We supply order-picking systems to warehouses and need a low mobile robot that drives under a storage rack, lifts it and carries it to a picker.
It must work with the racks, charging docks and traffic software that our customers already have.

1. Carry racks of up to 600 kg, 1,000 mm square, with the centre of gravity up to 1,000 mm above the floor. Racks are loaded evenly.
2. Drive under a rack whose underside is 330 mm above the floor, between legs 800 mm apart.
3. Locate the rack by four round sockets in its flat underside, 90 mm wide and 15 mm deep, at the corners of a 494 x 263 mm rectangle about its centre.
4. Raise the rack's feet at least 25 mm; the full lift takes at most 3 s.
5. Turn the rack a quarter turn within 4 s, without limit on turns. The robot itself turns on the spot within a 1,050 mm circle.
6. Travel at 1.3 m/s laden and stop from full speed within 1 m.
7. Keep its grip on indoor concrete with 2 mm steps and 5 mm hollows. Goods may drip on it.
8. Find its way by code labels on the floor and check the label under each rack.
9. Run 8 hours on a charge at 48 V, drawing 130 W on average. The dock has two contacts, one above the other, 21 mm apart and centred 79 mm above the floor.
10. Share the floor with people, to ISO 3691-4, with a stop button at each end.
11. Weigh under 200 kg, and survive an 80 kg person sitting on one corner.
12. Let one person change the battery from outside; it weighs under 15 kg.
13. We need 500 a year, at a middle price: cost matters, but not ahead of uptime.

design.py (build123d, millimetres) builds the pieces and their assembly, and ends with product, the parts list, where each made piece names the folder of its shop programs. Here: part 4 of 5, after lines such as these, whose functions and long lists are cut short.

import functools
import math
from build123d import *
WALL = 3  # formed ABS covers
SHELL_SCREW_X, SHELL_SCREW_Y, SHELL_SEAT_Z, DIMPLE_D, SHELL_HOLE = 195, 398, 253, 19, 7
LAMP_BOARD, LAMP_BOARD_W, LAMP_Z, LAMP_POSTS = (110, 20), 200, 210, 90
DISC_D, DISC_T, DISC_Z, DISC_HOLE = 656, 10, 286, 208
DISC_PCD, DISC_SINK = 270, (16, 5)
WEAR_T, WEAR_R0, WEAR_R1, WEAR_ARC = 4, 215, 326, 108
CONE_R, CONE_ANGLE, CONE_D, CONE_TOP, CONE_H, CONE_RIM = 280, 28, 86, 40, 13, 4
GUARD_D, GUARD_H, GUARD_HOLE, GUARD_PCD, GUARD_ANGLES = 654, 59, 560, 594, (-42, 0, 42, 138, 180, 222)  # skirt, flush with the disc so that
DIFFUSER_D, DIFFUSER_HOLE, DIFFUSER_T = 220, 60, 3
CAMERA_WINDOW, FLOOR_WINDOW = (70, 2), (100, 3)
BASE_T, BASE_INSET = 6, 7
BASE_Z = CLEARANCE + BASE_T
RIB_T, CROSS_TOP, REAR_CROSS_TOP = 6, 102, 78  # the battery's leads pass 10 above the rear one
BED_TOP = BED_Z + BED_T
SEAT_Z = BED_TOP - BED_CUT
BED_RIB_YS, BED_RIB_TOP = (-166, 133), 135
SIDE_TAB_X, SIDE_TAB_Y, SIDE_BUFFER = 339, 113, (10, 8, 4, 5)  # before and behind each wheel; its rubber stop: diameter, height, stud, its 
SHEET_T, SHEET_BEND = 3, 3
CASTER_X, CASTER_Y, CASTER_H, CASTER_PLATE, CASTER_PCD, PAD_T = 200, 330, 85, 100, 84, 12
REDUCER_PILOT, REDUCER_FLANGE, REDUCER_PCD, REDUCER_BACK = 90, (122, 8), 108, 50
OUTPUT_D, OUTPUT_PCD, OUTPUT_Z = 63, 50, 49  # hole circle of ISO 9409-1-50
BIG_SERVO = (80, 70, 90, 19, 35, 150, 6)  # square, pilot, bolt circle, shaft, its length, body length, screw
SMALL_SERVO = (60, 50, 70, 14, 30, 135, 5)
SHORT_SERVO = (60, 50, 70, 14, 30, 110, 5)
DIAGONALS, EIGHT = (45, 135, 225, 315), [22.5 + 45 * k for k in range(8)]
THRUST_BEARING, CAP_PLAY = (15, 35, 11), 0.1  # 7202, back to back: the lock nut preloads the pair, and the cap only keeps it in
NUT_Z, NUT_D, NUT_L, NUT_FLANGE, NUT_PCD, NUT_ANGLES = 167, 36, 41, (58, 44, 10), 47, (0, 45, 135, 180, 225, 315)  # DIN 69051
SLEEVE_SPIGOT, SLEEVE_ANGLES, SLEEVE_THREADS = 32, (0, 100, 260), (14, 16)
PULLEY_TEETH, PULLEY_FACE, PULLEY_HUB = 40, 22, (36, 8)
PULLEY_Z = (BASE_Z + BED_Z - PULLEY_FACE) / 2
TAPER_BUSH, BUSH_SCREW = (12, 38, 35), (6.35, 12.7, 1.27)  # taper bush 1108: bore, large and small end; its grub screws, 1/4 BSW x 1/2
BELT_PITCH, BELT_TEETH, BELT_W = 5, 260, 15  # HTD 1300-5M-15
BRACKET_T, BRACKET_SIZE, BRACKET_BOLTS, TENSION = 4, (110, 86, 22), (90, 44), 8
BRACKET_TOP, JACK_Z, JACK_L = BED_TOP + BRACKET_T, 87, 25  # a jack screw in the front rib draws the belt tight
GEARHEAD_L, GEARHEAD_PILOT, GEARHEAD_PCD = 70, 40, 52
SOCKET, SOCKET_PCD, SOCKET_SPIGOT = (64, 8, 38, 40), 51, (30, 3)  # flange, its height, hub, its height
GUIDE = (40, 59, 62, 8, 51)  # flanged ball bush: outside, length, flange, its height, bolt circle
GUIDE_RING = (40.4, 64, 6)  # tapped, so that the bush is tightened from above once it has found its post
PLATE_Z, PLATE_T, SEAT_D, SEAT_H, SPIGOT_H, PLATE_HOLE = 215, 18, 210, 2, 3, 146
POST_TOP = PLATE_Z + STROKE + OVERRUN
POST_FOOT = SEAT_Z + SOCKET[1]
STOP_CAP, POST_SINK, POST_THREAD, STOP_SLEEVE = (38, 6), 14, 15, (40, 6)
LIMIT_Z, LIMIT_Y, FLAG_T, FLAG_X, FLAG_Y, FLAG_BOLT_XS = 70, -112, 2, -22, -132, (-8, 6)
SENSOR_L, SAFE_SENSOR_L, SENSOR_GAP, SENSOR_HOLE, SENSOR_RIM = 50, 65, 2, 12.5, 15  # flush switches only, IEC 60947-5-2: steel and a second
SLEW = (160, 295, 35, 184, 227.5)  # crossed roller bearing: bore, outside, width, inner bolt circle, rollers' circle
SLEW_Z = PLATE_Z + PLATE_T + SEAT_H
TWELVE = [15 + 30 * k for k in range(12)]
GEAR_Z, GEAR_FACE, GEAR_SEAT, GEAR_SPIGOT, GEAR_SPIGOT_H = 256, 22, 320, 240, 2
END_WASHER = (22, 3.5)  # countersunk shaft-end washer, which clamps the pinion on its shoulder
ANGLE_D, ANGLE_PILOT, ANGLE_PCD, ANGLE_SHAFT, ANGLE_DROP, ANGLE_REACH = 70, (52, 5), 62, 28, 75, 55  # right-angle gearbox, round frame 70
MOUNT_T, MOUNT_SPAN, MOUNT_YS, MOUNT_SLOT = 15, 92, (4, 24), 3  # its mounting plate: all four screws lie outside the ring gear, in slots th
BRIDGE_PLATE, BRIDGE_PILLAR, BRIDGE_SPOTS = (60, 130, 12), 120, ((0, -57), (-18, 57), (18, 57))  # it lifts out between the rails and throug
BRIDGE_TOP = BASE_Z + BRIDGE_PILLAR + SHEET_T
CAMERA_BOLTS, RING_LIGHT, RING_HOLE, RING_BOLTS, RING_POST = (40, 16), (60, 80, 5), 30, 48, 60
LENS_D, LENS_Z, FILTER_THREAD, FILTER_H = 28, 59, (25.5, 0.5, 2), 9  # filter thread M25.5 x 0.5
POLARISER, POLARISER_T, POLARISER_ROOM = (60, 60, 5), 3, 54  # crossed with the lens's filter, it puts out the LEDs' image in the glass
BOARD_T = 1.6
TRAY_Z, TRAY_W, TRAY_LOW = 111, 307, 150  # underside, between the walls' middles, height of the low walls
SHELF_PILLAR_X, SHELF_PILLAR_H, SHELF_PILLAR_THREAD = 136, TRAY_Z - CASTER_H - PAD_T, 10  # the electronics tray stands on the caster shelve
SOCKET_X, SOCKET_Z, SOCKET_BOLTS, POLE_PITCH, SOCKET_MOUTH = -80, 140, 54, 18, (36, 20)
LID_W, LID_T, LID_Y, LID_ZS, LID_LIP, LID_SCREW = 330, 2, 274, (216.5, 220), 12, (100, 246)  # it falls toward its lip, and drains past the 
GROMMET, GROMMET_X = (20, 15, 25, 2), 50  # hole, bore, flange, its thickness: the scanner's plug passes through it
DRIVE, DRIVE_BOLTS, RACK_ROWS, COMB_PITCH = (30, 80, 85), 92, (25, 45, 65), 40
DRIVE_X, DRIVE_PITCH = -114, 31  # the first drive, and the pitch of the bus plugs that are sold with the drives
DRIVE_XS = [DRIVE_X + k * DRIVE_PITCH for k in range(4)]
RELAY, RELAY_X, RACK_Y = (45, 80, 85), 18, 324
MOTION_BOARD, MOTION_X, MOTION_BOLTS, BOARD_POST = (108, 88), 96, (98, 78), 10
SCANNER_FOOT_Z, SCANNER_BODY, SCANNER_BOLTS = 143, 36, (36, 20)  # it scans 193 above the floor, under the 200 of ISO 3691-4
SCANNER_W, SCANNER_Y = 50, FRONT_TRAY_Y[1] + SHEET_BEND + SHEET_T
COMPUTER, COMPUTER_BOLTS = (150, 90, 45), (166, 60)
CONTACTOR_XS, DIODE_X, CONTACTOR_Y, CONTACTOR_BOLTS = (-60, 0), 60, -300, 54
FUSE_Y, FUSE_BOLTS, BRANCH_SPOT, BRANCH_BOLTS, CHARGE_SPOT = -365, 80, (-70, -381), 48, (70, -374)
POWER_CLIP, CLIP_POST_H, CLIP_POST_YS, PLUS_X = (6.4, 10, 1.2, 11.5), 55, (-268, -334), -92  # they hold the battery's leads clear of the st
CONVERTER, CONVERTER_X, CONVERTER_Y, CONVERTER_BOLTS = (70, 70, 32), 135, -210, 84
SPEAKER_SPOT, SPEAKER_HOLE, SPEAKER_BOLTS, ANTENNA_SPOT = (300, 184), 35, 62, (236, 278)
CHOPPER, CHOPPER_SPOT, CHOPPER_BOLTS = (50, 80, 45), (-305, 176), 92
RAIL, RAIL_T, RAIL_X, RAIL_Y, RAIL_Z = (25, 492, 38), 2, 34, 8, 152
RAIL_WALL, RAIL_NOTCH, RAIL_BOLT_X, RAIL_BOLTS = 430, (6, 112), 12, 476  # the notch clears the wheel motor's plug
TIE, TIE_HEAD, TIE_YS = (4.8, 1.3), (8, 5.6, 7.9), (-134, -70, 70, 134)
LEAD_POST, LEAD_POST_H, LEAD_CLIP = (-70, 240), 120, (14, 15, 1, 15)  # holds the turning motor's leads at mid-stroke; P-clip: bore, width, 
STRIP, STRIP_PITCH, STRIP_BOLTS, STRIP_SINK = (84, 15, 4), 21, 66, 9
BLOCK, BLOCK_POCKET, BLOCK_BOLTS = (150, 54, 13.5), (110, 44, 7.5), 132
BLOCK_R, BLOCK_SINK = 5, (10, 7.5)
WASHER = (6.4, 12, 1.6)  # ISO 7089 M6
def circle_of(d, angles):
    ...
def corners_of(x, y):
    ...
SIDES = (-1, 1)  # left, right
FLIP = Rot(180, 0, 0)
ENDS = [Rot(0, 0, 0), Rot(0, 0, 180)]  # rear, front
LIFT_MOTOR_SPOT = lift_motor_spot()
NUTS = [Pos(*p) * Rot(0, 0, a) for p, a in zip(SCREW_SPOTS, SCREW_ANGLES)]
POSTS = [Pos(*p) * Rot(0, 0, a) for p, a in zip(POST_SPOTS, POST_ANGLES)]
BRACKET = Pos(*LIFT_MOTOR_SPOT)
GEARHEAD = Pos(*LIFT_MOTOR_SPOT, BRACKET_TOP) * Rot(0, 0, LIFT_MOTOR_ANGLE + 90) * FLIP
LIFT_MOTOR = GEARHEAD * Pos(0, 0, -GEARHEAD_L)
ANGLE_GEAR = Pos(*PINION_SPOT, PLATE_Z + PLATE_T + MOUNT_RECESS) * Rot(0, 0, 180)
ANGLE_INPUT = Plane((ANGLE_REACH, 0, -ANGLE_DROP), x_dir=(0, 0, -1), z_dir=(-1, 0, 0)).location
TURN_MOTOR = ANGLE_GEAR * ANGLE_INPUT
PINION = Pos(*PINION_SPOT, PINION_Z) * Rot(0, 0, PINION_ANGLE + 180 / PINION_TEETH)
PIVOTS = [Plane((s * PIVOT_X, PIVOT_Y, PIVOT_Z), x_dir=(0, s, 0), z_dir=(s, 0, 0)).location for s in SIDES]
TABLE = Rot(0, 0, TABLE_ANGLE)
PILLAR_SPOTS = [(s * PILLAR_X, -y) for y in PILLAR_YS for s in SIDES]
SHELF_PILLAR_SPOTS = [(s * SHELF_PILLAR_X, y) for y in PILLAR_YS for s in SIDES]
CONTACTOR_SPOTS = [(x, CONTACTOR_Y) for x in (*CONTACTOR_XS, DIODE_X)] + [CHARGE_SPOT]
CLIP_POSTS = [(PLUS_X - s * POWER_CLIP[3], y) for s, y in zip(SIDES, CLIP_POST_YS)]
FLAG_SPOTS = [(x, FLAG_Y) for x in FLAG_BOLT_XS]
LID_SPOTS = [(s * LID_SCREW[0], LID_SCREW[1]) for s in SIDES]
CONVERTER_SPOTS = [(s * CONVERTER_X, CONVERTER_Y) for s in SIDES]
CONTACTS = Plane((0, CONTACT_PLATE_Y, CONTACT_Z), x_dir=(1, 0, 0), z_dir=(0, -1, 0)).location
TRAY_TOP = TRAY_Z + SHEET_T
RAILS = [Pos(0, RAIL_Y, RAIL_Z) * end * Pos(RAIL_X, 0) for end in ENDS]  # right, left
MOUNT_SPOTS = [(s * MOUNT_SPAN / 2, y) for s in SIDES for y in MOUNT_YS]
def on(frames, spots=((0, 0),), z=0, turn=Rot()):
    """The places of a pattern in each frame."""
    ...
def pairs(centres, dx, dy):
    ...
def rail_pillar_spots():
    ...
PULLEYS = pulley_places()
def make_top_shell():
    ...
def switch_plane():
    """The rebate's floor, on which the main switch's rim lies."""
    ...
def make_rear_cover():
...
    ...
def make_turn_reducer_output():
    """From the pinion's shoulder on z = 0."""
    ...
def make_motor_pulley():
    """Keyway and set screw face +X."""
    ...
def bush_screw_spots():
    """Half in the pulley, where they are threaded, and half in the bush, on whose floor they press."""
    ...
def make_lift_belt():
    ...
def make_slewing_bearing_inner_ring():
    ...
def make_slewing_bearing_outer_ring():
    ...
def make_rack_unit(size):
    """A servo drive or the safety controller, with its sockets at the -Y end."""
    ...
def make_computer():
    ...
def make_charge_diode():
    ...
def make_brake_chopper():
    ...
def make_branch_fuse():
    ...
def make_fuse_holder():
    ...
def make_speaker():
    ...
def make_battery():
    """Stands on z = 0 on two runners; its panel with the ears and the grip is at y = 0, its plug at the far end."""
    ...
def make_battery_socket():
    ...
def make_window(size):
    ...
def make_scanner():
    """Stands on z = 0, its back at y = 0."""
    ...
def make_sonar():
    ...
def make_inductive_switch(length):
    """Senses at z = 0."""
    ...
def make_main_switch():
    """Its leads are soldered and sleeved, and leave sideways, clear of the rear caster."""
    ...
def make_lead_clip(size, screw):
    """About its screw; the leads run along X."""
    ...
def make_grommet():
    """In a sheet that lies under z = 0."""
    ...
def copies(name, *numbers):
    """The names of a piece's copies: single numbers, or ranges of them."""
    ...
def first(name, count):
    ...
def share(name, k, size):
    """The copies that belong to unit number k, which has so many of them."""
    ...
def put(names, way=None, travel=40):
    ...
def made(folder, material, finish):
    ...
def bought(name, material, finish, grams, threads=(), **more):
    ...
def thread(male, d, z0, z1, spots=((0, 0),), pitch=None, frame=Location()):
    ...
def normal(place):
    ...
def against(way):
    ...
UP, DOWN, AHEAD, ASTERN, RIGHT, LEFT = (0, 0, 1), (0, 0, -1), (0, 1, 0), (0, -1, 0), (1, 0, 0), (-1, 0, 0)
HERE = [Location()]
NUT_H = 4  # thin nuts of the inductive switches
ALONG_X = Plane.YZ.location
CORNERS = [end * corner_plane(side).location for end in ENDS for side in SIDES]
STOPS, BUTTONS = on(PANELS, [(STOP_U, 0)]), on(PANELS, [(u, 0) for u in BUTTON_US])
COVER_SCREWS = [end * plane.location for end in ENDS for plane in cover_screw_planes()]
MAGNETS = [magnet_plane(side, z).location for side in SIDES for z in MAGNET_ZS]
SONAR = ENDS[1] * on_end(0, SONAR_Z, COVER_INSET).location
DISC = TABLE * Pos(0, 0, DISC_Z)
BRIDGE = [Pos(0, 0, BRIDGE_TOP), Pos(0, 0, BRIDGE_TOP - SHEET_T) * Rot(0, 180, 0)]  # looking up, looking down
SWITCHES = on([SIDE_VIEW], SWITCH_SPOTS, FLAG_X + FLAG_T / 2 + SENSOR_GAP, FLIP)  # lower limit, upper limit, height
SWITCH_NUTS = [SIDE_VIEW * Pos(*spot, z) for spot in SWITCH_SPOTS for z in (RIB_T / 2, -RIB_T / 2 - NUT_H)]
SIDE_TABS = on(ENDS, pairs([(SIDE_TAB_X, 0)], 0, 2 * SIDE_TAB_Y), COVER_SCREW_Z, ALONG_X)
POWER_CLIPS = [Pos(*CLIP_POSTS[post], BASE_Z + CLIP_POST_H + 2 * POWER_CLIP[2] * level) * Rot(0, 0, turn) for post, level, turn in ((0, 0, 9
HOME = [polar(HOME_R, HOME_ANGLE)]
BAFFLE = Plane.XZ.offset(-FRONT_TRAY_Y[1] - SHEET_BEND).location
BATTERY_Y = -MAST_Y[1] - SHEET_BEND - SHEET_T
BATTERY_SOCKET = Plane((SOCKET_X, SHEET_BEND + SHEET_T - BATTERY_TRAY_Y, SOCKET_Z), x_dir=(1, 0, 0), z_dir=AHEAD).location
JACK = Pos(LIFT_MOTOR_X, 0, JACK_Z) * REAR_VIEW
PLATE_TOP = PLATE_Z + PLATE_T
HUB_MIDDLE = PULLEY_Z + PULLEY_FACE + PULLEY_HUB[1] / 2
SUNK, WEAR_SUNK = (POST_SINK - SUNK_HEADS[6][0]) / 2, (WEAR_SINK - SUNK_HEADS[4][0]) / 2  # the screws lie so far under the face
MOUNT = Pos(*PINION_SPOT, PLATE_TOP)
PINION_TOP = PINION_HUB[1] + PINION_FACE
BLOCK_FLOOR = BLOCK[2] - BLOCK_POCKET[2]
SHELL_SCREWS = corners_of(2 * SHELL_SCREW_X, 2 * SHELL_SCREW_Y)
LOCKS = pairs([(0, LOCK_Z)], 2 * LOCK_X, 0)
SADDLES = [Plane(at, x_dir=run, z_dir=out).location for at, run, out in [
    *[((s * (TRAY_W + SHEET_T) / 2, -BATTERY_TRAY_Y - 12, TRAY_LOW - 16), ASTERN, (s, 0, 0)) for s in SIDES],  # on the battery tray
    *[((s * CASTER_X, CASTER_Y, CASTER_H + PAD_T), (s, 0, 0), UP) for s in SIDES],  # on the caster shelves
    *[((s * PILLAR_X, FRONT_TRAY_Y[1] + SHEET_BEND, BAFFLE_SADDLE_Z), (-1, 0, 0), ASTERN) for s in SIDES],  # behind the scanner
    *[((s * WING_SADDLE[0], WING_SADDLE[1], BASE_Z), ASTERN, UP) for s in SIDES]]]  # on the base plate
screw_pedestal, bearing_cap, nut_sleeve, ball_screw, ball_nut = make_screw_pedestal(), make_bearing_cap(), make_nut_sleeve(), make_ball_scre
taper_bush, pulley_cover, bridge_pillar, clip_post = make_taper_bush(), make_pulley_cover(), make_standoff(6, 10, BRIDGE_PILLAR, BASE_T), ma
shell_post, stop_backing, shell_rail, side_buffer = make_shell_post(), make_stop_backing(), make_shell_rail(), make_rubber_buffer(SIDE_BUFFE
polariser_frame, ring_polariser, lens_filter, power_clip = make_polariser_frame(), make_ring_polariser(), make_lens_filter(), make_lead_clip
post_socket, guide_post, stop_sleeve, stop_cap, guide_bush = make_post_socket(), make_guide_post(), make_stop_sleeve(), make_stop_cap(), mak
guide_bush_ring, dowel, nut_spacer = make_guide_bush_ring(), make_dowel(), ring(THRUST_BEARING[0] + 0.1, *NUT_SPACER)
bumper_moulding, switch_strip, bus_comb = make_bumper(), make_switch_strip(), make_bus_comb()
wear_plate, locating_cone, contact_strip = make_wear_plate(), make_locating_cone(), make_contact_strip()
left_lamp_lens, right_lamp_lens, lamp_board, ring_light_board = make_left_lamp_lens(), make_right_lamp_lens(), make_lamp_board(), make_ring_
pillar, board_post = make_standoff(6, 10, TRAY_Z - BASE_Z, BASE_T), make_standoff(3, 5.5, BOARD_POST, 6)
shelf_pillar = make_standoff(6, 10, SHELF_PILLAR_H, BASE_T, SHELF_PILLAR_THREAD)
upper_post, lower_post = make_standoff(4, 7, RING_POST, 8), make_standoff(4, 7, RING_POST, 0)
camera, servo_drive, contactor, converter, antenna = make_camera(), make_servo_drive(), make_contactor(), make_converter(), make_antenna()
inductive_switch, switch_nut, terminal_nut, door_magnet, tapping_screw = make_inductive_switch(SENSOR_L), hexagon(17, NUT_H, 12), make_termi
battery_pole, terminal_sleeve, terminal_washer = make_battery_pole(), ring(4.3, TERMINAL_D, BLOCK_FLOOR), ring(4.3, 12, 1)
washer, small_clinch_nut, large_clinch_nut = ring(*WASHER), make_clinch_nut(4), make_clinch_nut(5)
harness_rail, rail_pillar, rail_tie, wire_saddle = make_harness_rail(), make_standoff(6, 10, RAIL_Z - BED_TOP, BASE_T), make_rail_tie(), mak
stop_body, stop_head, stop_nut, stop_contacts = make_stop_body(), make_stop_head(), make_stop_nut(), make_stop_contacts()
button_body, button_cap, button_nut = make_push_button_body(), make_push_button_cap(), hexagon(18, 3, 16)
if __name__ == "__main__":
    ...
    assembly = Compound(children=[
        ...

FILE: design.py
        *[place * ball_nut for place in on(NUTS, z=NUT_Z)],  # Ball nut
        *[place * nut_sleeve for place in on(NUTS, z=NUT_Z)],  # Nut sleeve
        *[place * make_cap_screw(6, 20) for place in on(NUTS, circle_of(NUT_PCD, NUT_ANGLES), NUT_Z - NUT_FLANGE[2], FLIP)],  # Ball nut screw
        *[place * make_cap_screw(6, 30) for place in on(NUTS, circle_of(NUT_PCD, SLEEVE_ANGLES), PLATE_TOP)],  # Sleeve screw
        Pos(0, 0, PULLEY_Z + (PULLEY_FACE - BELT_W) / 2) * make_lift_belt(),  # Lift belt-1
        BRACKET * Pos(0, 0, BED_TOP) * make_lift_motor_bracket(),  # Lift motor bracket-1
        *[place * washer for place in on([BRACKET], corners_of(*BRACKET_BOLTS), BRACKET_TOP)],  # Bracket washer
        *[place * make_cap_screw(6, 20) for place in on([BRACKET], corners_of(*BRACKET_BOLTS), BRACKET_TOP + WASHER[2])],  # Bracket screw
        JACK * Pos(0, 0, BRACKET_SIZE[1] / 2 + JACK_L - LIFT_MOTOR_SPOT[1]) * make_cap_screw(6, JACK_L),  # Jack screw-1
        JACK * Pos(0, 0, RIB_T / 2 - BED_RIB_YS[1]) * hexagon(10, 5.2, 6),  # Jack screw nut-1

        GEARHEAD * make_lift_reducer_housing(),  # Lift reducer housing-1
        PULLEYS[3] * Pos(0, 0, PULLEY_Z) * make_lift_reducer_output(),  # Lift reducer output-1
        LIFT_MOTOR * make_reducer_input(SMALL_SERVO, GEARHEAD_L - 30.2),  # Lift reducer input-1
        *[place * make_cap_screw(5, 12) for place in on([GEARHEAD], circle_of(GEARHEAD_PCD, DIAGONALS), BRACKET_T)],  # Lift reducer screw
        LIFT_MOTOR * make_servo_case(SMALL_SERVO),  # Lift motor case-1
        LIFT_MOTOR * make_servo_rotor(SMALL_SERVO),  # Lift motor rotor-1
        *[place * make_cap_screw(5, 20) for place in on([LIFT_MOTOR], circle_of(SMALL_SERVO[2], DIAGONALS), -8, FLIP)],  # Lift motor screw
        LIFT_MOTOR * clamp_seat(SMALL_SERVO) * make_cap_screw(4, 10),  # Lift clamp screw-1
        PULLEYS[3] * Pos(0, 0, PULLEY_Z) * make_motor_pulley(),  # Motor pulley-1
        PULLEYS[3] * Pos(17, 0, HUB_MIDDLE) * ALONG_X * make_set_screw(4, 8),  # Motor pulley set screw-1
        *[place * post_socket for place in on(POSTS, z=SEAT_Z)],  # Post socket
        *[place * make_cap_screw(6, 20) for place in on(POSTS, circle_of(SOCKET_PCD, DIAGONALS), SEAT_Z + SOCKET[1])],  # Socket screw
        *[place * guide_post for place in on(POSTS, z=POST_FOOT)],  # Guide post
        *[place * make_sunk_screw(6, 20) for place in on(POSTS, z=SEAT_Z - SOCKET_SPIGOT[1] + SUNK, turn=FLIP)],  # Post screw
        *[place * stop_sleeve for place in on(POSTS, z=SEAT_Z + SOCKET[3])],  # Stop sleeve
        *[place * stop_cap for place in on(POSTS, z=POST_TOP)],  # Stop cap
        *[place * make_sunk_screw(6, 16) for place in on(POSTS, z=POST_TOP + STOP_CAP[1] - SUNK)],  # Stop cap screw
        Pos(0, 0, PLATE_Z) * make_lift_plate(),  # Lift plate-1
        *[place * guide_bush for place in on(POSTS, z=PLATE_Z)],  # Guide bush
        *[place * guide_bush_ring for place in on(POSTS, z=PLATE_Z - GUIDE[3] - GUIDE_RING[2])],  # Guide bush ring
        *[place * make_cap_screw(5, 35) for place in on(POSTS, circle_of(GUIDE[4], DIAGONALS), PLATE_TOP)],  # Guide bush screw
        Pos(0, 0, PLATE_Z) * make_limit_flag(),  # Limit flag-1
        *[place * make_cap_screw(4, 10) for place in on(HERE, FLAG_SPOTS, PLATE_Z - FLAG_T, FLIP)],  # Flag screw

        Pos(0, 0, SLEW_Z) * make_slewing_bearing_inner_ring(),  # Slewing bearing inner ring-1
        TABLE * Pos(0, 0, SLEW_Z) * make_slewing_bearing_outer_ring(),  # Slewing bearing outer ring-1
        *[place * make_cap_screw(10, 35) for place in on(HERE, circle_of(SLEW[3], TWELVE), PLATE_Z, FLIP)],  # Inner ring screw
        *[place * make_cap_screw(10, 35) for place in on([TABLE], circle_of(DISC_PCD, TWELVE), SLEW_Z + 10.8, FLIP)],  # Outer ring screw
        TABLE * Pos(0, 0, GEAR_Z) * make_ring_gear(),  # Ring gear-1
        PINION * make_pinion(),  # Pinion-1
        PINION * Pos(0, 0, PINION_TOP) * make_end_washer(),  # Pinion washer-1
        PINION * Pos(0, 0, PINION_TOP + END_WASHER[1]) * make_sunk_screw(5, 16),  # Pinion screw-1
        ANGLE_GEAR * make_turn_reducer_housing(),  # Turn reducer housing-1
        PINION * make_turn_reducer_output(),  # Turn reducer output-1
        TURN_MOTOR * make_reducer_input(SMALL_SERVO, ANGLE_REACH - 14.2),  # Turn reducer input-1
        MOUNT * make_turn_drive_plate(),  # Turn drive plate-1
        *[place * make_cap_screw(5, 16) for place in on([MOUNT], circle_of(ANGLE_PCD, DIAGONALS), MOUNT_T)],  # Turn reducer screw
        *[place * washer for place in on([MOUNT], MOUNT_SPOTS, MOUNT_T)],  # Drive plate washer
        *[place * make_cap_screw(6, 30) for place in on([MOUNT], MOUNT_SPOTS, MOUNT_T + WASHER[2])],  # Drive plate screw
        TURN_MOTOR * make_servo_case(SHORT_SERVO),  # Turn motor case-1
        TURN_MOTOR * make_servo_rotor(SHORT_SERVO),  # Turn motor rotor-1
        *[place * make_cap_screw(5, 20) for place in on([TURN_MOTOR], circle_of(SMALL_SERVO[2], DIAGONALS), -8, FLIP)],  # Turn motor screw
        TURN_MOTOR * clamp_seat(SMALL_SERVO) * make_cap_screw(4, 10),  # Turn clamp screw-1
        Pos(*HOME[0], GEAR_Z - SENSOR_GAP) * inductive_switch,  # Home switch-1
        *[Pos(*HOME[0], z) * switch_nut for z in (PLATE_TOP, PLATE_Z - NUT_H)],  # Home switch nut
        DISC * make_turntable_disc(),  # Turntable disc-1
        *[place * make_button_screw(8, 16) for place in on([DISC], circle_of(DISC_PCD, (0, 90, 180, 270)), DISC_T - DISC_SINK[1])],  # Disc screw
        DISC * Pos(0, 0, GEAR_SPIGOT_H - DIFFUSER_T) * make_light_diffuser(),  # Light diffuser-1
        DISC * Pos(0, 0, GEAR_SPIGOT_H - DIFFUSER_T) * make_window(CAMERA_WINDOW),  # Camera window-1
        DISC * make_turntable_skirt(),  # Turntable skirt-1
        *[place * make_button_screw(4, 10) for place in on([DISC], circle_of(GUARD_PCD, GUARD_ANGLES), -WALL, FLIP)],  # Skirt screw
        *[DISC * end * Pos(0, 0, DISC_T) * wear_plate for end in ENDS],  # Wear plate
        *[place * make_sunk_screw(4, 12) for place in on([DISC], both_ways(wear_screw_spots()), DISC_T + WEAR_T - WEAR_SUNK)],  # Wear plate screw
        *[place * locating_cone for place in on([DISC], both_ways(cone_spots()), DISC_T + WEAR_T)],  # Locating cone
        *[place * make_sunk_screw(8, 25) for place in on([DISC], both_ways(cone_spots()), DISC_T + WEAR_T + CONE_H)],  # Cone screw

        Pos(0, 0, BASE_Z + FLOOR_WINDOW[1]) * make_window(FLOOR_WINDOW),  # Floor window-1
        *[place * bridge_pillar for place in on(HERE, BRIDGE_SPOTS, BASE_Z)],  # Bridge pillar
        BRIDGE[0] * make_camera_bridge(),  # Camera bridge-1
        *[place * make_button_screw(6, 12) for place in on(HERE, BRIDGE_SPOTS, BRIDGE_TOP)],  # Bridge screw
        *[place * camera for place in BRIDGE],  # Camera
        *[place * make_cap_screw(3, 6) for place in on(BRIDGE, pairs([(0, 0)], *CAMERA_BOLTS), 3)],  # Camera screw
        *[place * upper_post for place in on(BRIDGE[:1], corners_of(RING_BOLTS, RING_BOLTS))],  # Upper ring post
        *[place * lower_post for place in on(HERE, corners_of(RING_BOLTS, RING_BOLTS), BRIDGE_TOP - SHEET_T, FLIP)],  # Lower ring post
        *[place * ring_light_board for place in on(BRIDGE, z=RING_POST)],  # Ring light board
        *[place * polariser_frame for place in on(BRIDGE, z=RING_POST + BOARD_T)],  # Polariser frame
        *[place * ring_polariser for place in on(BRIDGE, z=RING_POST + BOARD_T + POLARISER_T)],  # Ring polariser
        *[place * make_button_screw(4, 16) for place in on(BRIDGE, corners_of(RING_BOLTS, RING_BOLTS), RING_POST + BOARD_T + 2 * POLARISER_T)],  # Ring light screw
        *[place * lens_filter for place in on(BRIDGE, z=LENS_Z)],  # Lens filter
        *[place * inductive_switch for place in SWITCHES[:2]],  # Limit switch
        *[place * switch_nut for place in SWITCH_NUTS[:4]],  # Limit switch nut
        SWITCHES[2] * make_inductive_switch(SAFE_SENSOR_L),  # Height switch-1
        *[place * switch_nut for place in SWITCH_NUTS[4:]],  # Height switch nut
        *[place * contactor for place in on(HERE, CONTACTOR_SPOTS[:2], BASE_Z)],  # Contactor
        Pos(*CONTACTOR_SPOTS[2], BASE_Z) * make_charge_diode(),  # Charge diode-1
        Pos(*CHARGE_SPOT, BASE_Z) * contactor,  # Charge contactor-1
        *[place * make_cap_screw(5, 8) for place in on(HERE, pairs(CONTACTOR_SPOTS, 0, CONTACTOR_BOLTS), BASE_Z + 3)],  # Contactor screw
        Pos(0, FUSE_Y, BASE_Z) * make_fuse_holder(),  # Main fuse-1
        *[place * make_cap_screw(5, 8) for place in on(HERE, pairs([(0, FUSE_Y)], FUSE_BOLTS, 0), BASE_Z + 3)],  # Fuse screw
        Pos(*BRANCH_SPOT, BASE_Z) * make_branch_fuse(),  # Branch fuse-1
        *[place * make_cap_screw(4, 8) for place in on(HERE, pairs([BRANCH_SPOT], 0, BRANCH_BOLTS), BASE_Z + 3)],  # Branch fuse screw
        *[place * clip_post for place in on(HERE, CLIP_POSTS, BASE_Z)],  # Clip post
        *[place * power_clip for place in POWER_CLIPS],  # Battery lead clip
        *[place * make_button_screw(5, 12) for place in on(POWER_CLIPS[1:], z=2 * POWER_CLIP[2])],  # Battery lead screw
        Pos(*CONVERTER_SPOTS[0], BED_TOP) * converter,  # Converter 24 V-1
        Pos(*CONVERTER_SPOTS[1], BED_TOP) * converter,  # Converter 12 V-1
        *[place * make_cap_screw(4, 10) for place in on(HERE, pairs(CONVERTER_SPOTS, CONVERTER_BOLTS, 0), BED_TOP + 3)],  # Converter screw
        Pos(0, RACK_Y, BASE_Z) * make_computer(),  # Computer-1
        *[place * make_cap_screw(4, 8) for place in on([Pos(0, RACK_Y)], corners_of(*COMPUTER_BOLTS), BASE_Z + 3)],  # Computer screw
        Pos(*SPEAKER_SPOT, BASE_Z) * make_speaker(),  # Speaker-1
        *[place * make_cap_screw(4, 8) for place in on(HERE, pairs([SPEAKER_SPOT], 0, SPEAKER_BOLTS), BASE_Z + 3)],  # Speaker screw
        Pos(*CHOPPER_SPOT, BASE_Z) * make_brake_chopper(),  # Brake chopper-1
        *[place * make_cap_screw(4, 8) for place in on(HERE, pairs([CHOPPER_SPOT], 0, CHOPPER_BOLTS), BASE_Z + 3)],  # Chopper screw
        *[Pos(side * ANTENNA_SPOT[0], ANTENNA_SPOT[1], CASTER_H + PAD_T) * antenna for side in SIDES],  # Antenna
        CONTACTS * make_contact_block(),  # Contact block-1
        *[place * make_cap_screw(5, 12) for place in on([CONTACTS], pairs([(0, 0)], BLOCK_BOLTS, 0), BLOCK[2] - BLOCK_SINK[1])],  # Contact block screw
        *[place * contact_strip for place in on([CONTACTS], pairs([(0, 0)], 0, STRIP_PITCH), BLOCK_FLOOR)],  # Contact strip
        *[place * make_sunk_screw(4, 20) for place in on([CONTACTS], strip_screw_spots(), BLOCK_FLOOR + STRIP[2])],  # Contact strip screw
        *[place * terminal_sleeve for place in on([CONTACTS], strip_screw_spots())],  # Terminal sleeve
        *[place * terminal_washer for place in on([CONTACTS], strip_screw_spots(), 0, FLIP)],  # Terminal washer
        *[place * terminal_nut for place in on([CONTACTS], strip_screw_spots(), -1, FLIP)],  # Terminal nut
        *[place * rail_pillar for place in on(HERE, rail_pillar_spots(), BED_TOP)],  # Rail pillar
        *[place * harness_rail for place in RAILS],  # Harness rail
        *[place * make_button_screw(6, 12) for place in on(RAILS, pairs([(RAIL_BOLT_X, 0)], 0, RAIL_BOLTS), RAIL_T)],  # Rail screw
        *[place * rail_tie for place in on(RAILS, [(0, y) for y in TIE_YS], turn=Plane.XZ.location)],  # Rail cable tie
        Pos(*LEAD_POST, BED_TOP) * make_standoff(6, 10, LEAD_POST_H, BASE_T),  # Lead post-1
        Pos(*LEAD_POST, BED_TOP + LEAD_POST_H) * make_lead_clip(LEAD_CLIP, 6),  # Lead clip-1
        Pos(*LEAD_POST, BED_TOP + LEAD_POST_H + 2 * LEAD_CLIP[2]) * make_button_screw(6, 12),  # Lead clip screw-1
        *[place * wire_saddle for place in SADDLES],  # Wire saddle
        *[place * pillar for place in on(HERE, PILLAR_SPOTS, BASE_Z)],  # Tray pillar
        *[place * shelf_pillar for place in on(HERE, SHELF_PILLAR_SPOTS, CASTER_H + PAD_T)],  # Shelf pillar
        *[place * make_button_screw(6, 12) for place in on(HERE, PILLAR_SPOTS + SHELF_PILLAR_SPOTS, TRAY_TOP)],  # Tray screw
        Location() * make_battery_tray(),  # Battery tray-1
        Pos(0, BATTERY_Y, TRAY_TOP) * make_battery(),  # Battery-1
        *[place * make_button_screw(5, 8) for place in on([Plane.XZ.location], LOCKS, 2 - BATTERY_Y)],  # Battery screw
        *[place * large_clinch_nut for place in on([Plane.XZ.location], LOCKS, -BATTERY_Y - SHEET_T, FLIP)],  # Battery clinch nut
        BATTERY_SOCKET * make_battery_socket(),  # Battery socket-1
        *[place * battery_pole for place in on([BATTERY_SOCKET], pairs([(0, 0)], POLE_PITCH, 0))],  # Battery socket contact
        *[place * make_cap_screw(4, 8) for place in on([BATTERY_SOCKET], pairs([(0, 0)], SOCKET_BOLTS, 0), 3)],  # Battery socket screw
        *[place * small_clinch_nut for place in on([BATTERY_SOCKET], pairs([(0, 0)], SOCKET_BOLTS, 0), -SHEET_T, FLIP)],  # Socket clinch nut
        ENDS[1] * make_electronics_tray(),  # Electronics tray-1
        *[Pos(x, RACK_Y, TRAY_TOP) * servo_drive for x in DRIVE_XS],  # Servo drive
        Pos(0, RACK_Y - COMB_PITCH / 2, TRAY_TOP + DRIVE[2]) * bus_comb,  # Supply bus plug-1
        Pos(0, RACK_Y + COMB_PITCH / 2, TRAY_TOP + DRIVE[2]) * bus_comb,  # Control bus plug-1
        Pos(RELAY_X, RACK_Y, TRAY_TOP) * make_rack_unit(RELAY),  # Safety relay-1
        *[place * make_cap_screw(4, 8) for place in on(HERE, rack_screw_spots(), TRAY_TOP + 3)],  # Rack screw
        *[place * small_clinch_nut for place in on(HERE, rack_screw_spots(), TRAY_Z, FLIP)],  # Rack clinch nut
        *[place * board_post for place in on(HERE, board_post_spots(), TRAY_TOP)],  # Board post
        Pos(MOTION_X, RACK_Y, TRAY_TOP + BOARD_POST) * make_motion_board(),  # Motion board-1
        *[place * make_cap_screw(3, 6) for place in on(HERE, board_post_spots(), TRAY_TOP + BOARD_POST + BOARD_T)],  # Motion board screw
        Pos(0, SCANNER_Y, SCANNER_FOOT_Z) * make_scanner(),  # Laser scanner-1
        *[place * make_cap_screw(3, 8) for place in on([BAFFLE], scanner_screw_spots())],  # Scanner screw
        BAFFLE * Pos(GROMMET_X, SCANNER_FOOT_Z) * make_grommet(),  # Grommet-1
        Location() * make_drip_lid(),  # Drip lid-1
        *[place * small_clinch_nut for place in on([BAFFLE], LID_SPOTS, LID_T)],  # Lid clinch nut
        *[place * make_button_screw(4, 8) for place in on([BAFFLE], LID_SPOTS, -SHEET_T, FLIP)],  # Lid screw

        Location() * make_rear_cover(),  # Rear cover-1
        ENDS[1] * make_front_cover(),  # Front cover-1
        ENDS[1] * make_scanner_sill(),  # Scanner sill-1
        *[place * make_button_screw(4, 10) for place in COVER_SCREWS],  # Cover screw
        *[end * switch_strip for end in ENDS],  # Switch strip
        *[end * bumper_moulding for end in ENDS],  # Bumper
        *[place * left_lamp_lens for place in CORNERS[::2]],  # Left lamp lens
        *[place * right_lamp_lens for place in CORNERS[1::2]],  # Right lamp lens
        *[place * lamp_board for place in on(CORNERS, [(0, LAMP_Z)], LAMP_BOARD_W - BOARD_T)],  # Lamp board
        *[place * tapping_screw for place in on(CORNERS, pairs([(0, LAMP_Z)], LAMP_POSTS, 0), LAMP_BOARD_W - BOARD_T, FLIP)],  # Lamp board screw
        *[place * stop_body for place in STOPS],  # Emergency stop body
        *[place * stop_head for place in STOPS],  # Emergency stop head
        *[place * stop_nut for place in on(STOPS, z=-WALL, turn=FLIP)],  # Emergency stop nut
        *[place * stop_contacts for place in STOPS],  # Emergency stop contacts
        *[place * button_body for place in BUTTONS],  # Push button body
        *[place * button_cap for place in BUTTONS],  # Push button cap
        *[place * button_nut for place in on(BUTTONS, z=-WALL, turn=FLIP)],  # Push button nut
        switch_plane().location * make_main_switch(),  # Main switch-1
        SONAR * make_sonar(),  # Sonar-1
        Location() * make_top_shell(),  # Top shell-1
        *[place * make_button_screw(5, 12) for place in on(HERE, SHELL_SCREWS, SHELL_SEAT_Z)],  # Shell screw
        *[end * shell_rail for end in ENDS],  # Shell rail
        *[place * side_buffer for place in SIDE_TABS],  # Side buffer
        Location() * make_battery_door(),  # Battery door-1
        *[place * FLIP * door_magnet for place in MAGNETS],  # Door magnet
    ])

    STEEL, FRAME_STEEL, ALUMINIUM, SHEET_ALUMINIUM = "mild steel S235", "structural steel S355", "aluminium 6061-T6", "aluminium 5052-H32"
    BLACK_PAINT, BLACK_ABS = "#26262a paint", "#38363a plastic"
    WHEEL_SERVO = "servo motor 80 mm, 48 V 750 W, 2.4 N m, 3000 rpm, with safety encoder and 3.2 N m spring brake"
    LIFT_SERVO = "servo motor 60 mm, 48 V 400 W, 1.27 N m, 3000 rpm, with encoder and 1.5 N m spring brake"
    TURN_SERVO = "servo motor 60 mm, 48 V 200 W, 0.64 N m, 3000 rpm, with encoder and 0.64 N m spring brake"
    WHEEL_REDUCER = "planetary wheel reducer 20:1, 100 N m, sealed output bearings 8 kN"
    LIFT_REDUCER = "planetary gearbox 60 mm, 10:1, 25 N m"
    TURN_REDUCER = "right-angle planetary gearbox 70 mm, 50:1, 50 N m, 1400 N radial"
    BALL_SCREW = "ball screw and nut 20 x 5, thread 183 long, 15.2 kN"
    THRUST_PAIR = "angular contact ball bearing 7202 B, 15 x 35 x 11, sealed"
    SLEWING_BEARING = "bolted crossed roller bearing 160 x 295 x 35, static 173 kN"
    CASTER = "low twin-wheel swivel castor 63 mm, polyurethane, 300 kg"
    TAPER_PULLEY = "timing pulley HTD 5M, 40 teeth, 15 mm belt, with taper clamping bush 1108, bore 12"
    BATTERY_PLUG = "blind-mate battery socket 75 A with signal pins"
    STOP_BUTTON = "emergency stop button 22 mm, low 40 mm mushroom, two NC contact blocks"
    PUSH_BUTTON = "stainless push button 16 mm with plug socket, momentary, 3 A"
    INDUCTIVE = bought("inductive proximity switch M12 x 1, flush, increased range 4 mm, PNP, 24 V", "brass", "nickel", 28, thread(True, 12, -SENSOR_L + 1, -0.5, pitch=1))
    THIN_NUT = bought("thin hexagon nut M12 x 1, 17 across flats", "brass", "nickel", 4.5, thread(False, 12, 0, NUT_H, pitch=1))
    STANDARD = {  # screws that clamp only metal go in with medium thread lock; those through plastic or a board have a nylon patch
        "ISO4762 M3x6": ("Camera screw", "Motion board screw"), "ISO4762 M3x8": ("Scanner screw",),
        "ISO4762 M4x8": ("Rack screw", "Battery socket screw", "Branch fuse screw", "Computer screw", "Speaker screw", "Chopper screw"),
        "ISO4762 M4x10": ("Flag screw", "Lift clamp screw", "Turn clamp screw", "Converter screw"), "ISO4762 M5x8": ("Contactor screw", "Fuse screw"),
        "ISO4762 M5x12": ("Wheel clamp screw", "Lift reducer screw", "Contact block screw"), "ISO4762 M5x16": ("Bearing cap screw", "Turn reducer screw"),
        "ISO4762 M5x20": ("Lift motor screw", "Turn motor screw"), "ISO4762 M5x35": ("Guide bush screw",),
        "ISO4762 M6x20": ("Wheel reducer screw", "Wheel motor screw", "Wheel screw", "Ball nut screw", "Bracket screw", "Socket screw"),
        "ISO4762 M6x25": ("Jack screw",), "ISO4762 M6x30": ("Sleeve screw", "Drive plate screw"),
        "ISO4762 M6x35": ("Pedestal screw",), "ISO4762 M8x20": ("Keeper screw",), "ISO4762 M10x35": ("Inner ring screw", "Outer ring screw"),
        "ISO7380 M4x8": ("Pulley cover screw", "Lid screw"), "ISO7380 M4x10": ("Skirt screw", "Cover screw"), "ISO7380 M4x16": ("Ring light screw",),
        "ISO7380 M5x8": ("Battery screw",), "ISO7380 M5x12": ("Shell screw", "Battery lead screw"),
        "ISO7380 M6x12": ("Tray screw", "Rail screw", "Lead clip screw", "Bridge screw"), "ISO7380 M8x16": ("Disc screw",), "ISO7380 M8x20": ("Caster screw",),
        "ISO10642 M4x12": ("Wear plate screw",), "ISO10642 M4x20": ("Contact strip screw",), "ISO10642 M5x16": ("Pinion screw",),
        "ISO10642 M6x16": ("Stop cap screw",), "ISO10642 M6x20": ("Post screw",), "ISO10642 M8x25": ("Cone screw",),
        "ISO4026 M4x8": ("Motor pulley set screw",), "ISO10511 M4": ("Terminal nut",), "ISO4032 M6": ("Jack screw nut",),
        "ISO2338 6x35": ("Pedestal dowel",), "TAPPING 2.2x6.5": ("Lamp board screw",),
        "ISO7089 M6": ("Bracket washer", "Drive plate washer"), "CLINCH M4": ("Rack clinch nut", "Socket clinch nut", "Lid clinch nut"), "CLINCH M5": ("Battery clinch nut",),
    }
    motor_threads = lambda size, frame: thread(False, size[6], 0, 14, circle_of(size[2], DIAGONALS), frame=frame)
    clamp_thread = lambda size: thread(False, size[6] - 1, -3.75, -3 - 0.65 * size[3], frame=clamp_seat(size))
    tall_standoff = lambda length, grams, depth=15: bought(f"male-female hexagon standoff M6 x {length} + {BASE_T}, 10 across flats, steel", "steel", "zinc steel", grams,
                                                           thread(True, 6, 0, -BASE_T) + thread(False, 6, length, length - depth))
    pieces = {
        "Base plate": made("base_plate", FRAME_STEEL, BLACK_PAINT),
        "Side beam": made("side_beam", FRAME_STEEL, BLACK_PAINT),
        "Rear cross member": made("rear_cross_member", FRAME_STEEL, BLACK_PAINT),
        "Front cross member": made("front_cross_member", FRAME_STEEL, BLACK_PAINT),
        "Rear lift bed": made("rear_lift_bed", FRAME_STEEL, BLACK_PAINT),
        "Front lift bed": made("front_lift_bed", FRAME_STEEL, BLACK_PAINT),
        "Rear bed rib": made("rear_bed_rib", FRAME_STEEL, BLACK_PAINT),
        "Front bed rib": made("front_bed_rib", FRAME_STEEL, BLACK_PAINT),
        "Pivot block": made("pivot_block", FRAME_STEEL, BLACK_PAINT),
        "Stop lug": made("stop_lug", FRAME_STEEL, BLACK_PAINT),
        "Caster rib": made("caster_rib", FRAME_STEEL, BLACK_PAINT),
        "Caster shelf": made("caster_shelf", FRAME_STEEL, BLACK_PAINT),
        "Cover tab": made("cover_tab", FRAME_STEEL, BLACK_PAINT),
        "Contact plate": made("contact_plate", FRAME_STEEL, BLACK_PAINT),
        "Side tab": made("cover_tab", FRAME_STEEL, BLACK_PAINT),
        "Shell post": made("shell_post", FRAME_STEEL, BLACK_PAINT),
        "Stop backing": made("stop_backing", FRAME_STEEL, BLACK_PAINT),
        "Switch bracket": made("switch_bracket", FRAME_STEEL, BLACK_PAINT),
        "Pulley cover": made("pulley_cover", SHEET_ALUMINIUM, "aluminium"),
        "Rocker arm": made("rocker_arm", FRAME_STEEL, BLACK_PAINT),
        "Pivot tube": made("pivot_tube", FRAME_STEEL, BLACK_PAINT),
        "Caster pad": made("caster_pad", FRAME_STEEL, BLACK_PAINT),
        "Pivot pin": made("pivot_pin", "alloy steel 42CrMo4", "ground steel"),
        "Keeper plate": made("keeper_plate", STEEL, "zinc steel"),
        "Wheel hub": made("wheel_hub", ALUMINIUM, "aluminium"),
        "Tyre": made("tyre", "TPU", "#2b2b2d rubber"),
        "Screw pedestal": made("screw_pedestal", ALUMINIUM, "aluminium"),
        "Bearing cap": made("bearing_cap", STEEL, "zinc steel"),
        "Nut sleeve": made("nut_sleeve", ALUMINIUM, "aluminium"),
        "Lift motor bracket": made("lift_motor_bracket", STEEL, "zinc steel"),
        "Post socket": made("post_socket", "free-cutting steel 11SMnPb30", "blackened steel"),
        "Guide post": made("guide_post", "hardened shaft steel", "ground steel"),
        "Guide bush ring": made("guide_bush_ring", STEEL, "zinc steel"),
        "Stop sleeve": made("stop_sleeve", ALUMINIUM, "aluminium"),
        "Stop cap": made("stop_cap", "free-cutting steel 11SMnPb30", "zinc steel"),
        "Lift plate": made("lift_plate", ALUMINIUM, "aluminium"),
        "Limit flag": made("limit_flag", STEEL, "zinc steel"),
        "Ring gear": made("ring_gear", "steel C45", "blackened steel"),
        "Pinion": made("pinion", "case-hardening steel 16MnCr5", "blackened steel"),
        "Turn drive plate": made("turn_drive_plate", ALUMINIUM, "aluminium"),
        "Turntable disc": made("turntable_disc", ALUMINIUM, "#38363a paint"),
        "Light diffuser": made("light_diffuser", "acrylic", "white plastic"),
        "Turntable skirt": made("turntable_skirt", "ABS", BLACK_ABS),
        "Wear plate": made("wear_plate", SHEET_ALUMINIUM, "#38363a paint"),
        "Locating cone": made("locating_cone", ALUMINIUM, "#38363a paint"),
        "Camera bridge": made("camera_bridge", STEEL, BLACK_PAINT),
        "Polariser frame": made("polariser_frame", "acrylic", "black plastic"),
        "Ring polariser": made("ring_polariser", "acrylic", "clear"),
        "Harness rail": made("harness_rail", STEEL, "zinc steel"),
        "Battery tray": made("battery_tray", STEEL, BLACK_PAINT),
        "Electronics tray": made("electronics_tray", STEEL, BLACK_PAINT),
        "Drip lid": made("drip_lid", SHEET_ALUMINIUM, "aluminium"),
        "Contact block": made("contact_block", "acetal (POM)", "black plastic"),
        "Contact strip": made("contact_strip", "copper", "copper"),
        "Motion board": made("motion_board", "FR4", "green plastic"),
        "Ring light board": made("ring_light_board", "FR4", "black plastic"),
        "Lamp board": made("lamp_board", "FR4", "white plastic"),
        "Rear cover": made("rear_cover", "ABS", BLACK_ABS),
        "Front cover": made("front_cover", "ABS", BLACK_ABS),
        "Scanner sill": made("scanner_sill", "ABS", BLACK_ABS),
        "Bumper": made("bumper", "rubber EPDM", "black rubber"),
        "Left lamp lens": made("left_lamp_lens", "PC", "#5a3cff plastic"),
        "Right lamp lens": made("right_lamp_lens", "PC", "#5a3cff plastic"),
        "Top shell": made("top_shell", "ABS", "#1e9be0 paint"),
        "Shell rail": made("shell_rail", SHEET_ALUMINIUM, "aluminium"),
        "Battery door": made("battery_door", "ABS", BLACK_ABS),

        "Wheel motor case": bought(WHEEL_SERVO, "aluminium", "black paint", 2900),
        "Wheel motor rotor": bought(WHEEL_SERVO, "steel", "steel", 700),
        "Lift motor case": bought(LIFT_SERVO, "aluminium", "black paint", 1550),
        "Lift motor rotor": bought(LIFT_SERVO, "steel", "steel", 350),
        "Turn motor case": bought(TURN_SERVO, "aluminium", "black paint", 1150),
        "Turn motor rotor": bought(TURN_SERVO, "steel", "steel", 250),

        "Wheel reducer housing": bought(WHEEL_REDUCER, "steel", "blackened steel", 2900, motor_threads(BIG_SERVO, Pos(0, 0, -REDUCER_BACK))),
        "Wheel reducer output": bought(WHEEL_REDUCER, "steel", "ground steel", 1350, thread(False, 6, OUTPUT_Z, OUTPUT_Z - 13, circle_of(OUTPUT_PCD, EIGHT))),
        "Wheel reducer input": bought(WHEEL_REDUCER, "steel", "steel", 240, clamp_thread(BIG_SERVO)),
        "Lift reducer housing": bought(LIFT_REDUCER, "steel", "aluminium", 800, motor_threads(SMALL_SERVO, Pos(0, 0, -GEARHEAD_L)) + thread(False, 5, 0, -11, circle_of(GEARHEAD_PCD, DIAGONALS))),
        "Lift reducer output": bought(LIFT_REDUCER, "steel", "ground steel", 210),
        "Lift reducer input": bought(LIFT_REDUCER, "steel", "steel", 130, clamp_thread(SMALL_SERVO)),
        "Turn reducer housing": bought(TURN_REDUCER, "steel", "aluminium", 1850, motor_threads(SMALL_SERVO, ANGLE_INPUT) + thread(False, 5, 0, -12, circle_of(ANGLE_PCD, DIAGONALS))),
        "Turn reducer output": bought(TURN_REDUCER, "steel", "ground steel", 520, thread(False, 5, ANGLE_SHAFT, ANGLE_SHAFT - 12.5)),
        "Turn reducer input": bought(TURN_REDUCER, "steel", "steel", 140, clamp_thread(SMALL_SERVO)),
        "Ball screw": bought(BALL_SCREW, "bearing steel", "ground steel", 510, thread(True, 15, -2 * THRUST_BEARING[2] - 12.4, -2 * THRUST_BEARING[2] - 2, pitch=1)),
        "Ball nut": bought(BALL_SCREW, "bearing steel", "ground steel", 380),
        "Screw bearing outer ring": bought(THRUST_PAIR, "bearing steel", "ground steel", 27),
        "Screw bearing inner ring": bought(THRUST_PAIR, "bearing steel", "ground steel", 18),
        "Bearing spacer": bought("ground spacer ring 15 x 22 x 4", "steel", "ground steel", 6.3),
        "Pinion washer": bought("countersunk shaft-end washer M5, 22 x 3.5", "steel", "blackened steel", 9),
        "Lock nut": bought("self-locking bearing nut M15 x 1", "steel", "blackened steel", 18, thread(False, 15, 0, 8, pitch=1)),
        "Screw pulley": bought(TAPER_PULLEY, "steel", "blackened steel", 320, thread(False, BUSH_SCREW[0], 0, PULLEY_FACE, bush_screw_spots(), BUSH_SCREW[2])),
        "Taper bush": bought(TAPER_PULLEY, "cast iron", "blackened steel", 140),
        "Screw pulley set screw": bought("grub screw 1/4 BSW x 1/2 for a taper bush", "steel", "blackened steel", 2.8, thread(True, BUSH_SCREW[0], 0, -BUSH_SCREW[1], pitch=BUSH_SCREW[2])),
        "Motor pulley": bought("timing pulley HTD 5M, 40 teeth, 15 mm belt, bore 14, keyway", "aluminium 6061", "aluminium", 182, thread(False, 4, 9.25, PULLEY_HUB[0] / 2, frame=Pos(0, 0, HUB_MIDDLE - PULLEY_Z) * ALONG_X)),
        "Lift belt": bought("timing belt HTD 5M, 5 mm pitch, 15 wide, endless, 1300 long, 260 teeth", "rubber", "black rubber", 66),
        "Guide bush": bought("linear ball bearing LMF25UU with round flange, 980 N", "bearing steel", "ground steel", 340),
        "Slewing bearing inner ring": bought(SLEWING_BEARING, "bearing steel", "ground steel", 4854, thread(False, 10, 0, SLEW[2], circle_of(SLEW[3], TWELVE))),
        "Slewing bearing outer ring": bought(SLEWING_BEARING, "bearing steel", "ground steel", 6546),
        "Pivot bush": bought("flanged composite bush 25 x 28 x 21.5, flange 35", "mild steel strip with sintered bronze and PTFE lining", "tin-plated steel", 24),
        "Rubber buffer": bought("rubber bump stop 20 x 12, stud M6 x 6", "rubber", "black rubber", 9, thread(True, 6, -BASE_T, 0)),
        "Side buffer": bought("rubber bump stop 10 x 8, stud M4 x 5", "rubber", "black rubber", 1.4, thread(True, 4, -SIDE_BUFFER[3], 0)),
        "Caster plate": bought(CASTER, "steel", "zinc steel", 490, thread(False, 8, CASTER_H, CASTER_H - 10, circle_of(CASTER_PCD, DIAGONALS))),
        "Caster fork": bought(CASTER, "steel", "zinc steel", 590),
        "Caster wheels": bought(CASTER, "polyurethane on steel", "#2b2b2d rubber", 520),
        "Switch strip": bought("safety edge switch strip 4 x 4, self-adhesive, 8k2 end resistor", "rubber EPDM", "black rubber", 18),
        "Tray pillar": tall_standoff(TRAY_Z - BASE_Z, 53),
        "Shelf pillar": tall_standoff(SHELF_PILLAR_H, 9, SHELF_PILLAR_THREAD),
        "Rail pillar": tall_standoff(RAIL_Z - BED_TOP, 53),
        "Lead post": tall_standoff(LEAD_POST_H, 80),
        "Bridge pillar": tall_standoff(BRIDGE_PILLAR, 80),
        "Clip post": bought(f"male-female hexagon standoff M5 x {CLIP_POST_H} + {BASE_T}, 8 across flats, steel", "steel", "zinc steel", 23, thread(True, 5, 0, -BASE_T) + thread(False, 5, CLIP_POST_H, CLIP_POST_H - 12.5)),
        "Battery lead clip": bought("nylon P-clip 6.4 mm for M5", "PA6", "black plastic", 0.7),
        "Rail cable tie": bought("nylon cable tie 4.8 wide, drawn shut round 25 x 38", "PA6", "black plastic", 1.1),
        "Lead clip": bought("nylon P-clip 14 mm for M6", "PA6", "black plastic", 1.5),
        "Wire saddle": bought("self-adhesive nylon wire saddle 14 x 10", "PA6", "white plastic", 1),
        "Grommet": bought("rubber grommet for a 20 mm hole, 20 x 15, 3 mm panel", "rubber", "black rubber", 2.17, flexible=True),
        "Terminal sleeve": bought("brass spacer M4 x 6, bore 4.3, outside 7", "brass", "brass", 1.2),
        "Terminal washer": bought("large brass washer M4, 12 x 1", "brass", "brass", 0.8),
        "Board post": bought("brass board spacer M3 x 10 with stud", "brass", "brass", 2.2, thread(True, 3, 0, -6) + thread(False, 3, BOARD_POST, BOARD_POST - 7.5)),
        "Upper ring post": bought("male-female hexagon standoff M4 x 60 + 8, 7 across flats, brass", "brass", "brass", 21, thread(True, 4, 0, -8) + thread(False, 4, RING_POST, RING_POST - 10)),
        "Lower ring post": bought("hexagon standoff M4 x 60, 7 across flats, brass", "brass", "brass", 19, thread(False, 4, 0, 10) + thread(False, 4, RING_POST, RING_POST - 10)),
        "Door magnet": bought("neodymium disc magnet 12 x 3", "neodymium", "nickel", 2.5),
        "Battery": bought("lithium iron phosphate battery 48 V 24 Ah with protection board (BMS), thermistor and charge contactor output", "steel", "dark grey paint", 11500),
        "Battery socket": bought(BATTERY_PLUG, "PA6", "black plastic", 25),
        "Battery socket contact": bought(BATTERY_PLUG, "copper", "silver", 10),
        "Main fuse": bought("bolt-down fuse 60 A 58 V in its holder", "PA6", "black plastic", 70),
        "Branch fuse": bought("blade fuse 7.5 A 58 V in its holder", "PA6", "black plastic", 25),
        "Contactor": bought("DC contactor 100 A, coil 24 V, with mirror contact and terminal covers", "PA6", "black plastic", 190),
        "Charge contactor": bought("DC contactor 100 A, coil 48 V 2 W, with terminal covers", "PA6", "black plastic", 190),
        "Charge diode": bought("ideal diode module 60 V 50 A, with status output and terminal covers", "aluminium", "aluminium", 110),
        "Brake chopper": bought("brake chopper with resistor, switches at 58 V, 2 kJ a stop", "aluminium", "aluminium", 420),
        "Converter 24 V": bought("DC-DC converter 48 V to 24 V, 6 A, fused", "aluminium", "aluminium", 260),
        "Converter 12 V": bought("DC-DC converter 48 V to 12 V, 5 A, fused", "aluminium", "aluminium", 260),
        "Servo drive": bought("servo drive 48 V, 20 A, 60 A peak, CAN, 24 V logic supply, two-channel STO, brake and encoder outputs, precharge", "aluminium", "black paint", 330),
        "Supply bus plug": bought(f"DC bus plug for four drives at {DRIVE_PITCH} pitch, 80 A, with a fused 25 A outlet", "PA6", "grey plastic", 90),
        "Control bus plug": bought(f"control bus plug for four drives at {DRIVE_PITCH} pitch: 24 V, STO, encoder outputs, CAN", "PA6", "grey plastic", 60),
        "Safety relay": bought("two-channel safety controller 24 V with safety edge inputs, speed monitor and brake outputs", "PA6", "yellow plastic", 290),
        "Computer": bought("fanless computer 12 V 15 W with Wi-Fi", "aluminium", "black paint", 850),
        "Antenna": bought("Wi-Fi antenna 2.4 and 5 GHz, stud M6", "ABS", "black plastic", 18, thread(True, 6, 0, -8)),
        "Speaker": bought("enclosed speaker 8 ohm 3 W", "ABS", "black plastic", 60),
        "Camera": bought("code-reading camera 29 mm, USB, with lens", "aluminium", "black paint", 95, thread(False, FILTER_THREAD[0], LENS_Z, LENS_Z - FILTER_THREAD[2] - 1, pitch=FILTER_THREAD[1])),
        "Lens filter": bought("linear polarising filter M25.5 x 0.5 in a turning mount with lock", "glass", "clear", 7, thread(True, FILTER_THREAD[0], 0, -FILTER_THREAD[2], pitch=FILTER_THREAD[1])),
        "Camera window": bought("round glass window 70 x 2", "glass", "clear", 19),
        "Floor window": bought("round glass window 100 x 3", "glass", "clear", 59),
        "Laser scanner": bought("laser scanner 24 V 3 W, with switched warning and stop fields, stop outputs and Ethernet", "PC", "black plastic", 140, thread(False, 3, 0, -7, [(x, z - SCANNER_FOOT_Z) for x, z in scanner_screw_spots()], frame=Plane.XZ.location)),
        "Sonar": bought("ultrasonic distance sensor 12 mm, 24 V", "ABS", "black plastic", 8),
        "Home switch": INDUCTIVE,
        "Limit switch": INDUCTIVE,
        "Height switch": bought("inductive safety switch M12 x 1, flush, range 4 mm, two OSSD outputs, PL d, 24 V", "brass", "nickel", 36, thread(True, 12, -SAFE_SENSOR_L + 1, -0.5, pitch=1)),
        "Home switch nut": THIN_NUT,
        "Limit switch nut": THIN_NUT,
        "Height switch nut": THIN_NUT,
        "Emergency stop body": bought(STOP_BUTTON, "PA6", "black plastic", 14, thread(True, 22, -13, -0.5, pitch=1.5)),
        "Emergency stop head": bought(STOP_BUTTON, "PA6", "red plastic", 14),
        "Emergency stop nut": bought(STOP_BUTTON, "PA6", "grey plastic", 4, thread(False, 22, 0, 6, pitch=1.5)),
        "Emergency stop contacts": bought(STOP_BUTTON, "PA6", "grey plastic", 28),
        "Push button body": bought(PUSH_BUTTON, "stainless steel 304", "stainless steel", 13.7, thread(True, 16, 0, -15, pitch=1)),
        "Push button cap": bought(PUSH_BUTTON, "stainless steel 304", "stainless steel", 2.3),
        "Push button nut": bought(PUSH_BUTTON, "brass", "nickel", 2.4, thread(False, 16, 0, 3, pitch=1)),
        "Main switch": bought("rectangular rocker switch 21 x 15, snap-in, 1-pole, 6 A", "PA6", "black plastic", 3.7),
        **{name: {"bought": size} for size, names in STANDARD.items() for name in names},
    }

    bodies, joints, joins, couples, stops = {"frame": ["Base plate-1"]}, [], [], [], []
    weld = lambda a, *others: [[a, b, "weld"] for b in others]
    beams, beds = first("Side beam", 2), ["Rear lift bed-1", "Front lift bed-1"]
    joins += weld("Base plate-1", *beams, "Rear cross member-1", "Front cross member-1", "Contact plate-1", *first("Caster rib", 2), *first("Cover tab", 8), *first("Side tab", 4), *first("Shell post", 4))
    joins += weld("Shell post-2", *share("Stop backing", 1, 2)) + weld("Shell post-4", *share("Stop backing", 2, 2)) + weld("Switch bracket-1", beds[0], "Rear bed rib-1")
    for end, bed in zip(("Rear", "Front"), beds):
        joins += weld(f"{end} cross member-1", *beams, bed) + weld(f"{end} bed rib-1", *beams, bed) + weld(bed, *beams)
    for k, beam in enumerate(beams, 1):
        joins += weld(f"Pivot block-{k}", beam, beds[0], "Rear bed rib-1") + weld(f"Stop lug-{k}", beam) + weld(f"Caster shelf-{k}", f"Caster rib-{k}")
    joins += weld("Front cross member-1", *first("Caster rib", 2), *first("Caster shelf", 2))
    order = [put("Base plate-1"), put(beams, UP, 180), put(["Rear cross member-1", "Front cross member-1"], UP, 180), put(beds, UP, 150), put(["Rear bed rib-1", "Front bed rib-1"], UP, 140),
             put(first("Pivot block", 2), UP, 100), put(first("Stop lug", 2), UP, 120), put(first("Caster rib", 2), UP, 80), put(first("Caster shelf", 2), UP), put(first("Cover tab", 8), UP),
             put(["Contact plate-1", *first("Side tab", 4), *first("Shell post", 4)], UP), put(share("Stop backing", 1, 2), RIGHT), put(share("Stop backing", 2, 2), LEFT), put("Switch bracket-1", UP, 100),
             put(copies("Rubber buffer", 1, 3), UP, 10), put(copies("Rubber buffer", 2, 4), DOWN, 10), put("Floor window-1", UP)]
    joins.append(["Floor window-1", "Base plate-1", "glue"])
    for k, pivot in enumerate(PIVOTS, 1):
        order += [put(f"Pivot pin-{k}", normal(pivot), 60), put(f"Keeper plate-{2 * k - 1}", against(normal(pivot)), 20), put(f"Keeper screw-{2 * k - 1}", against(normal(pivot)), 25)]
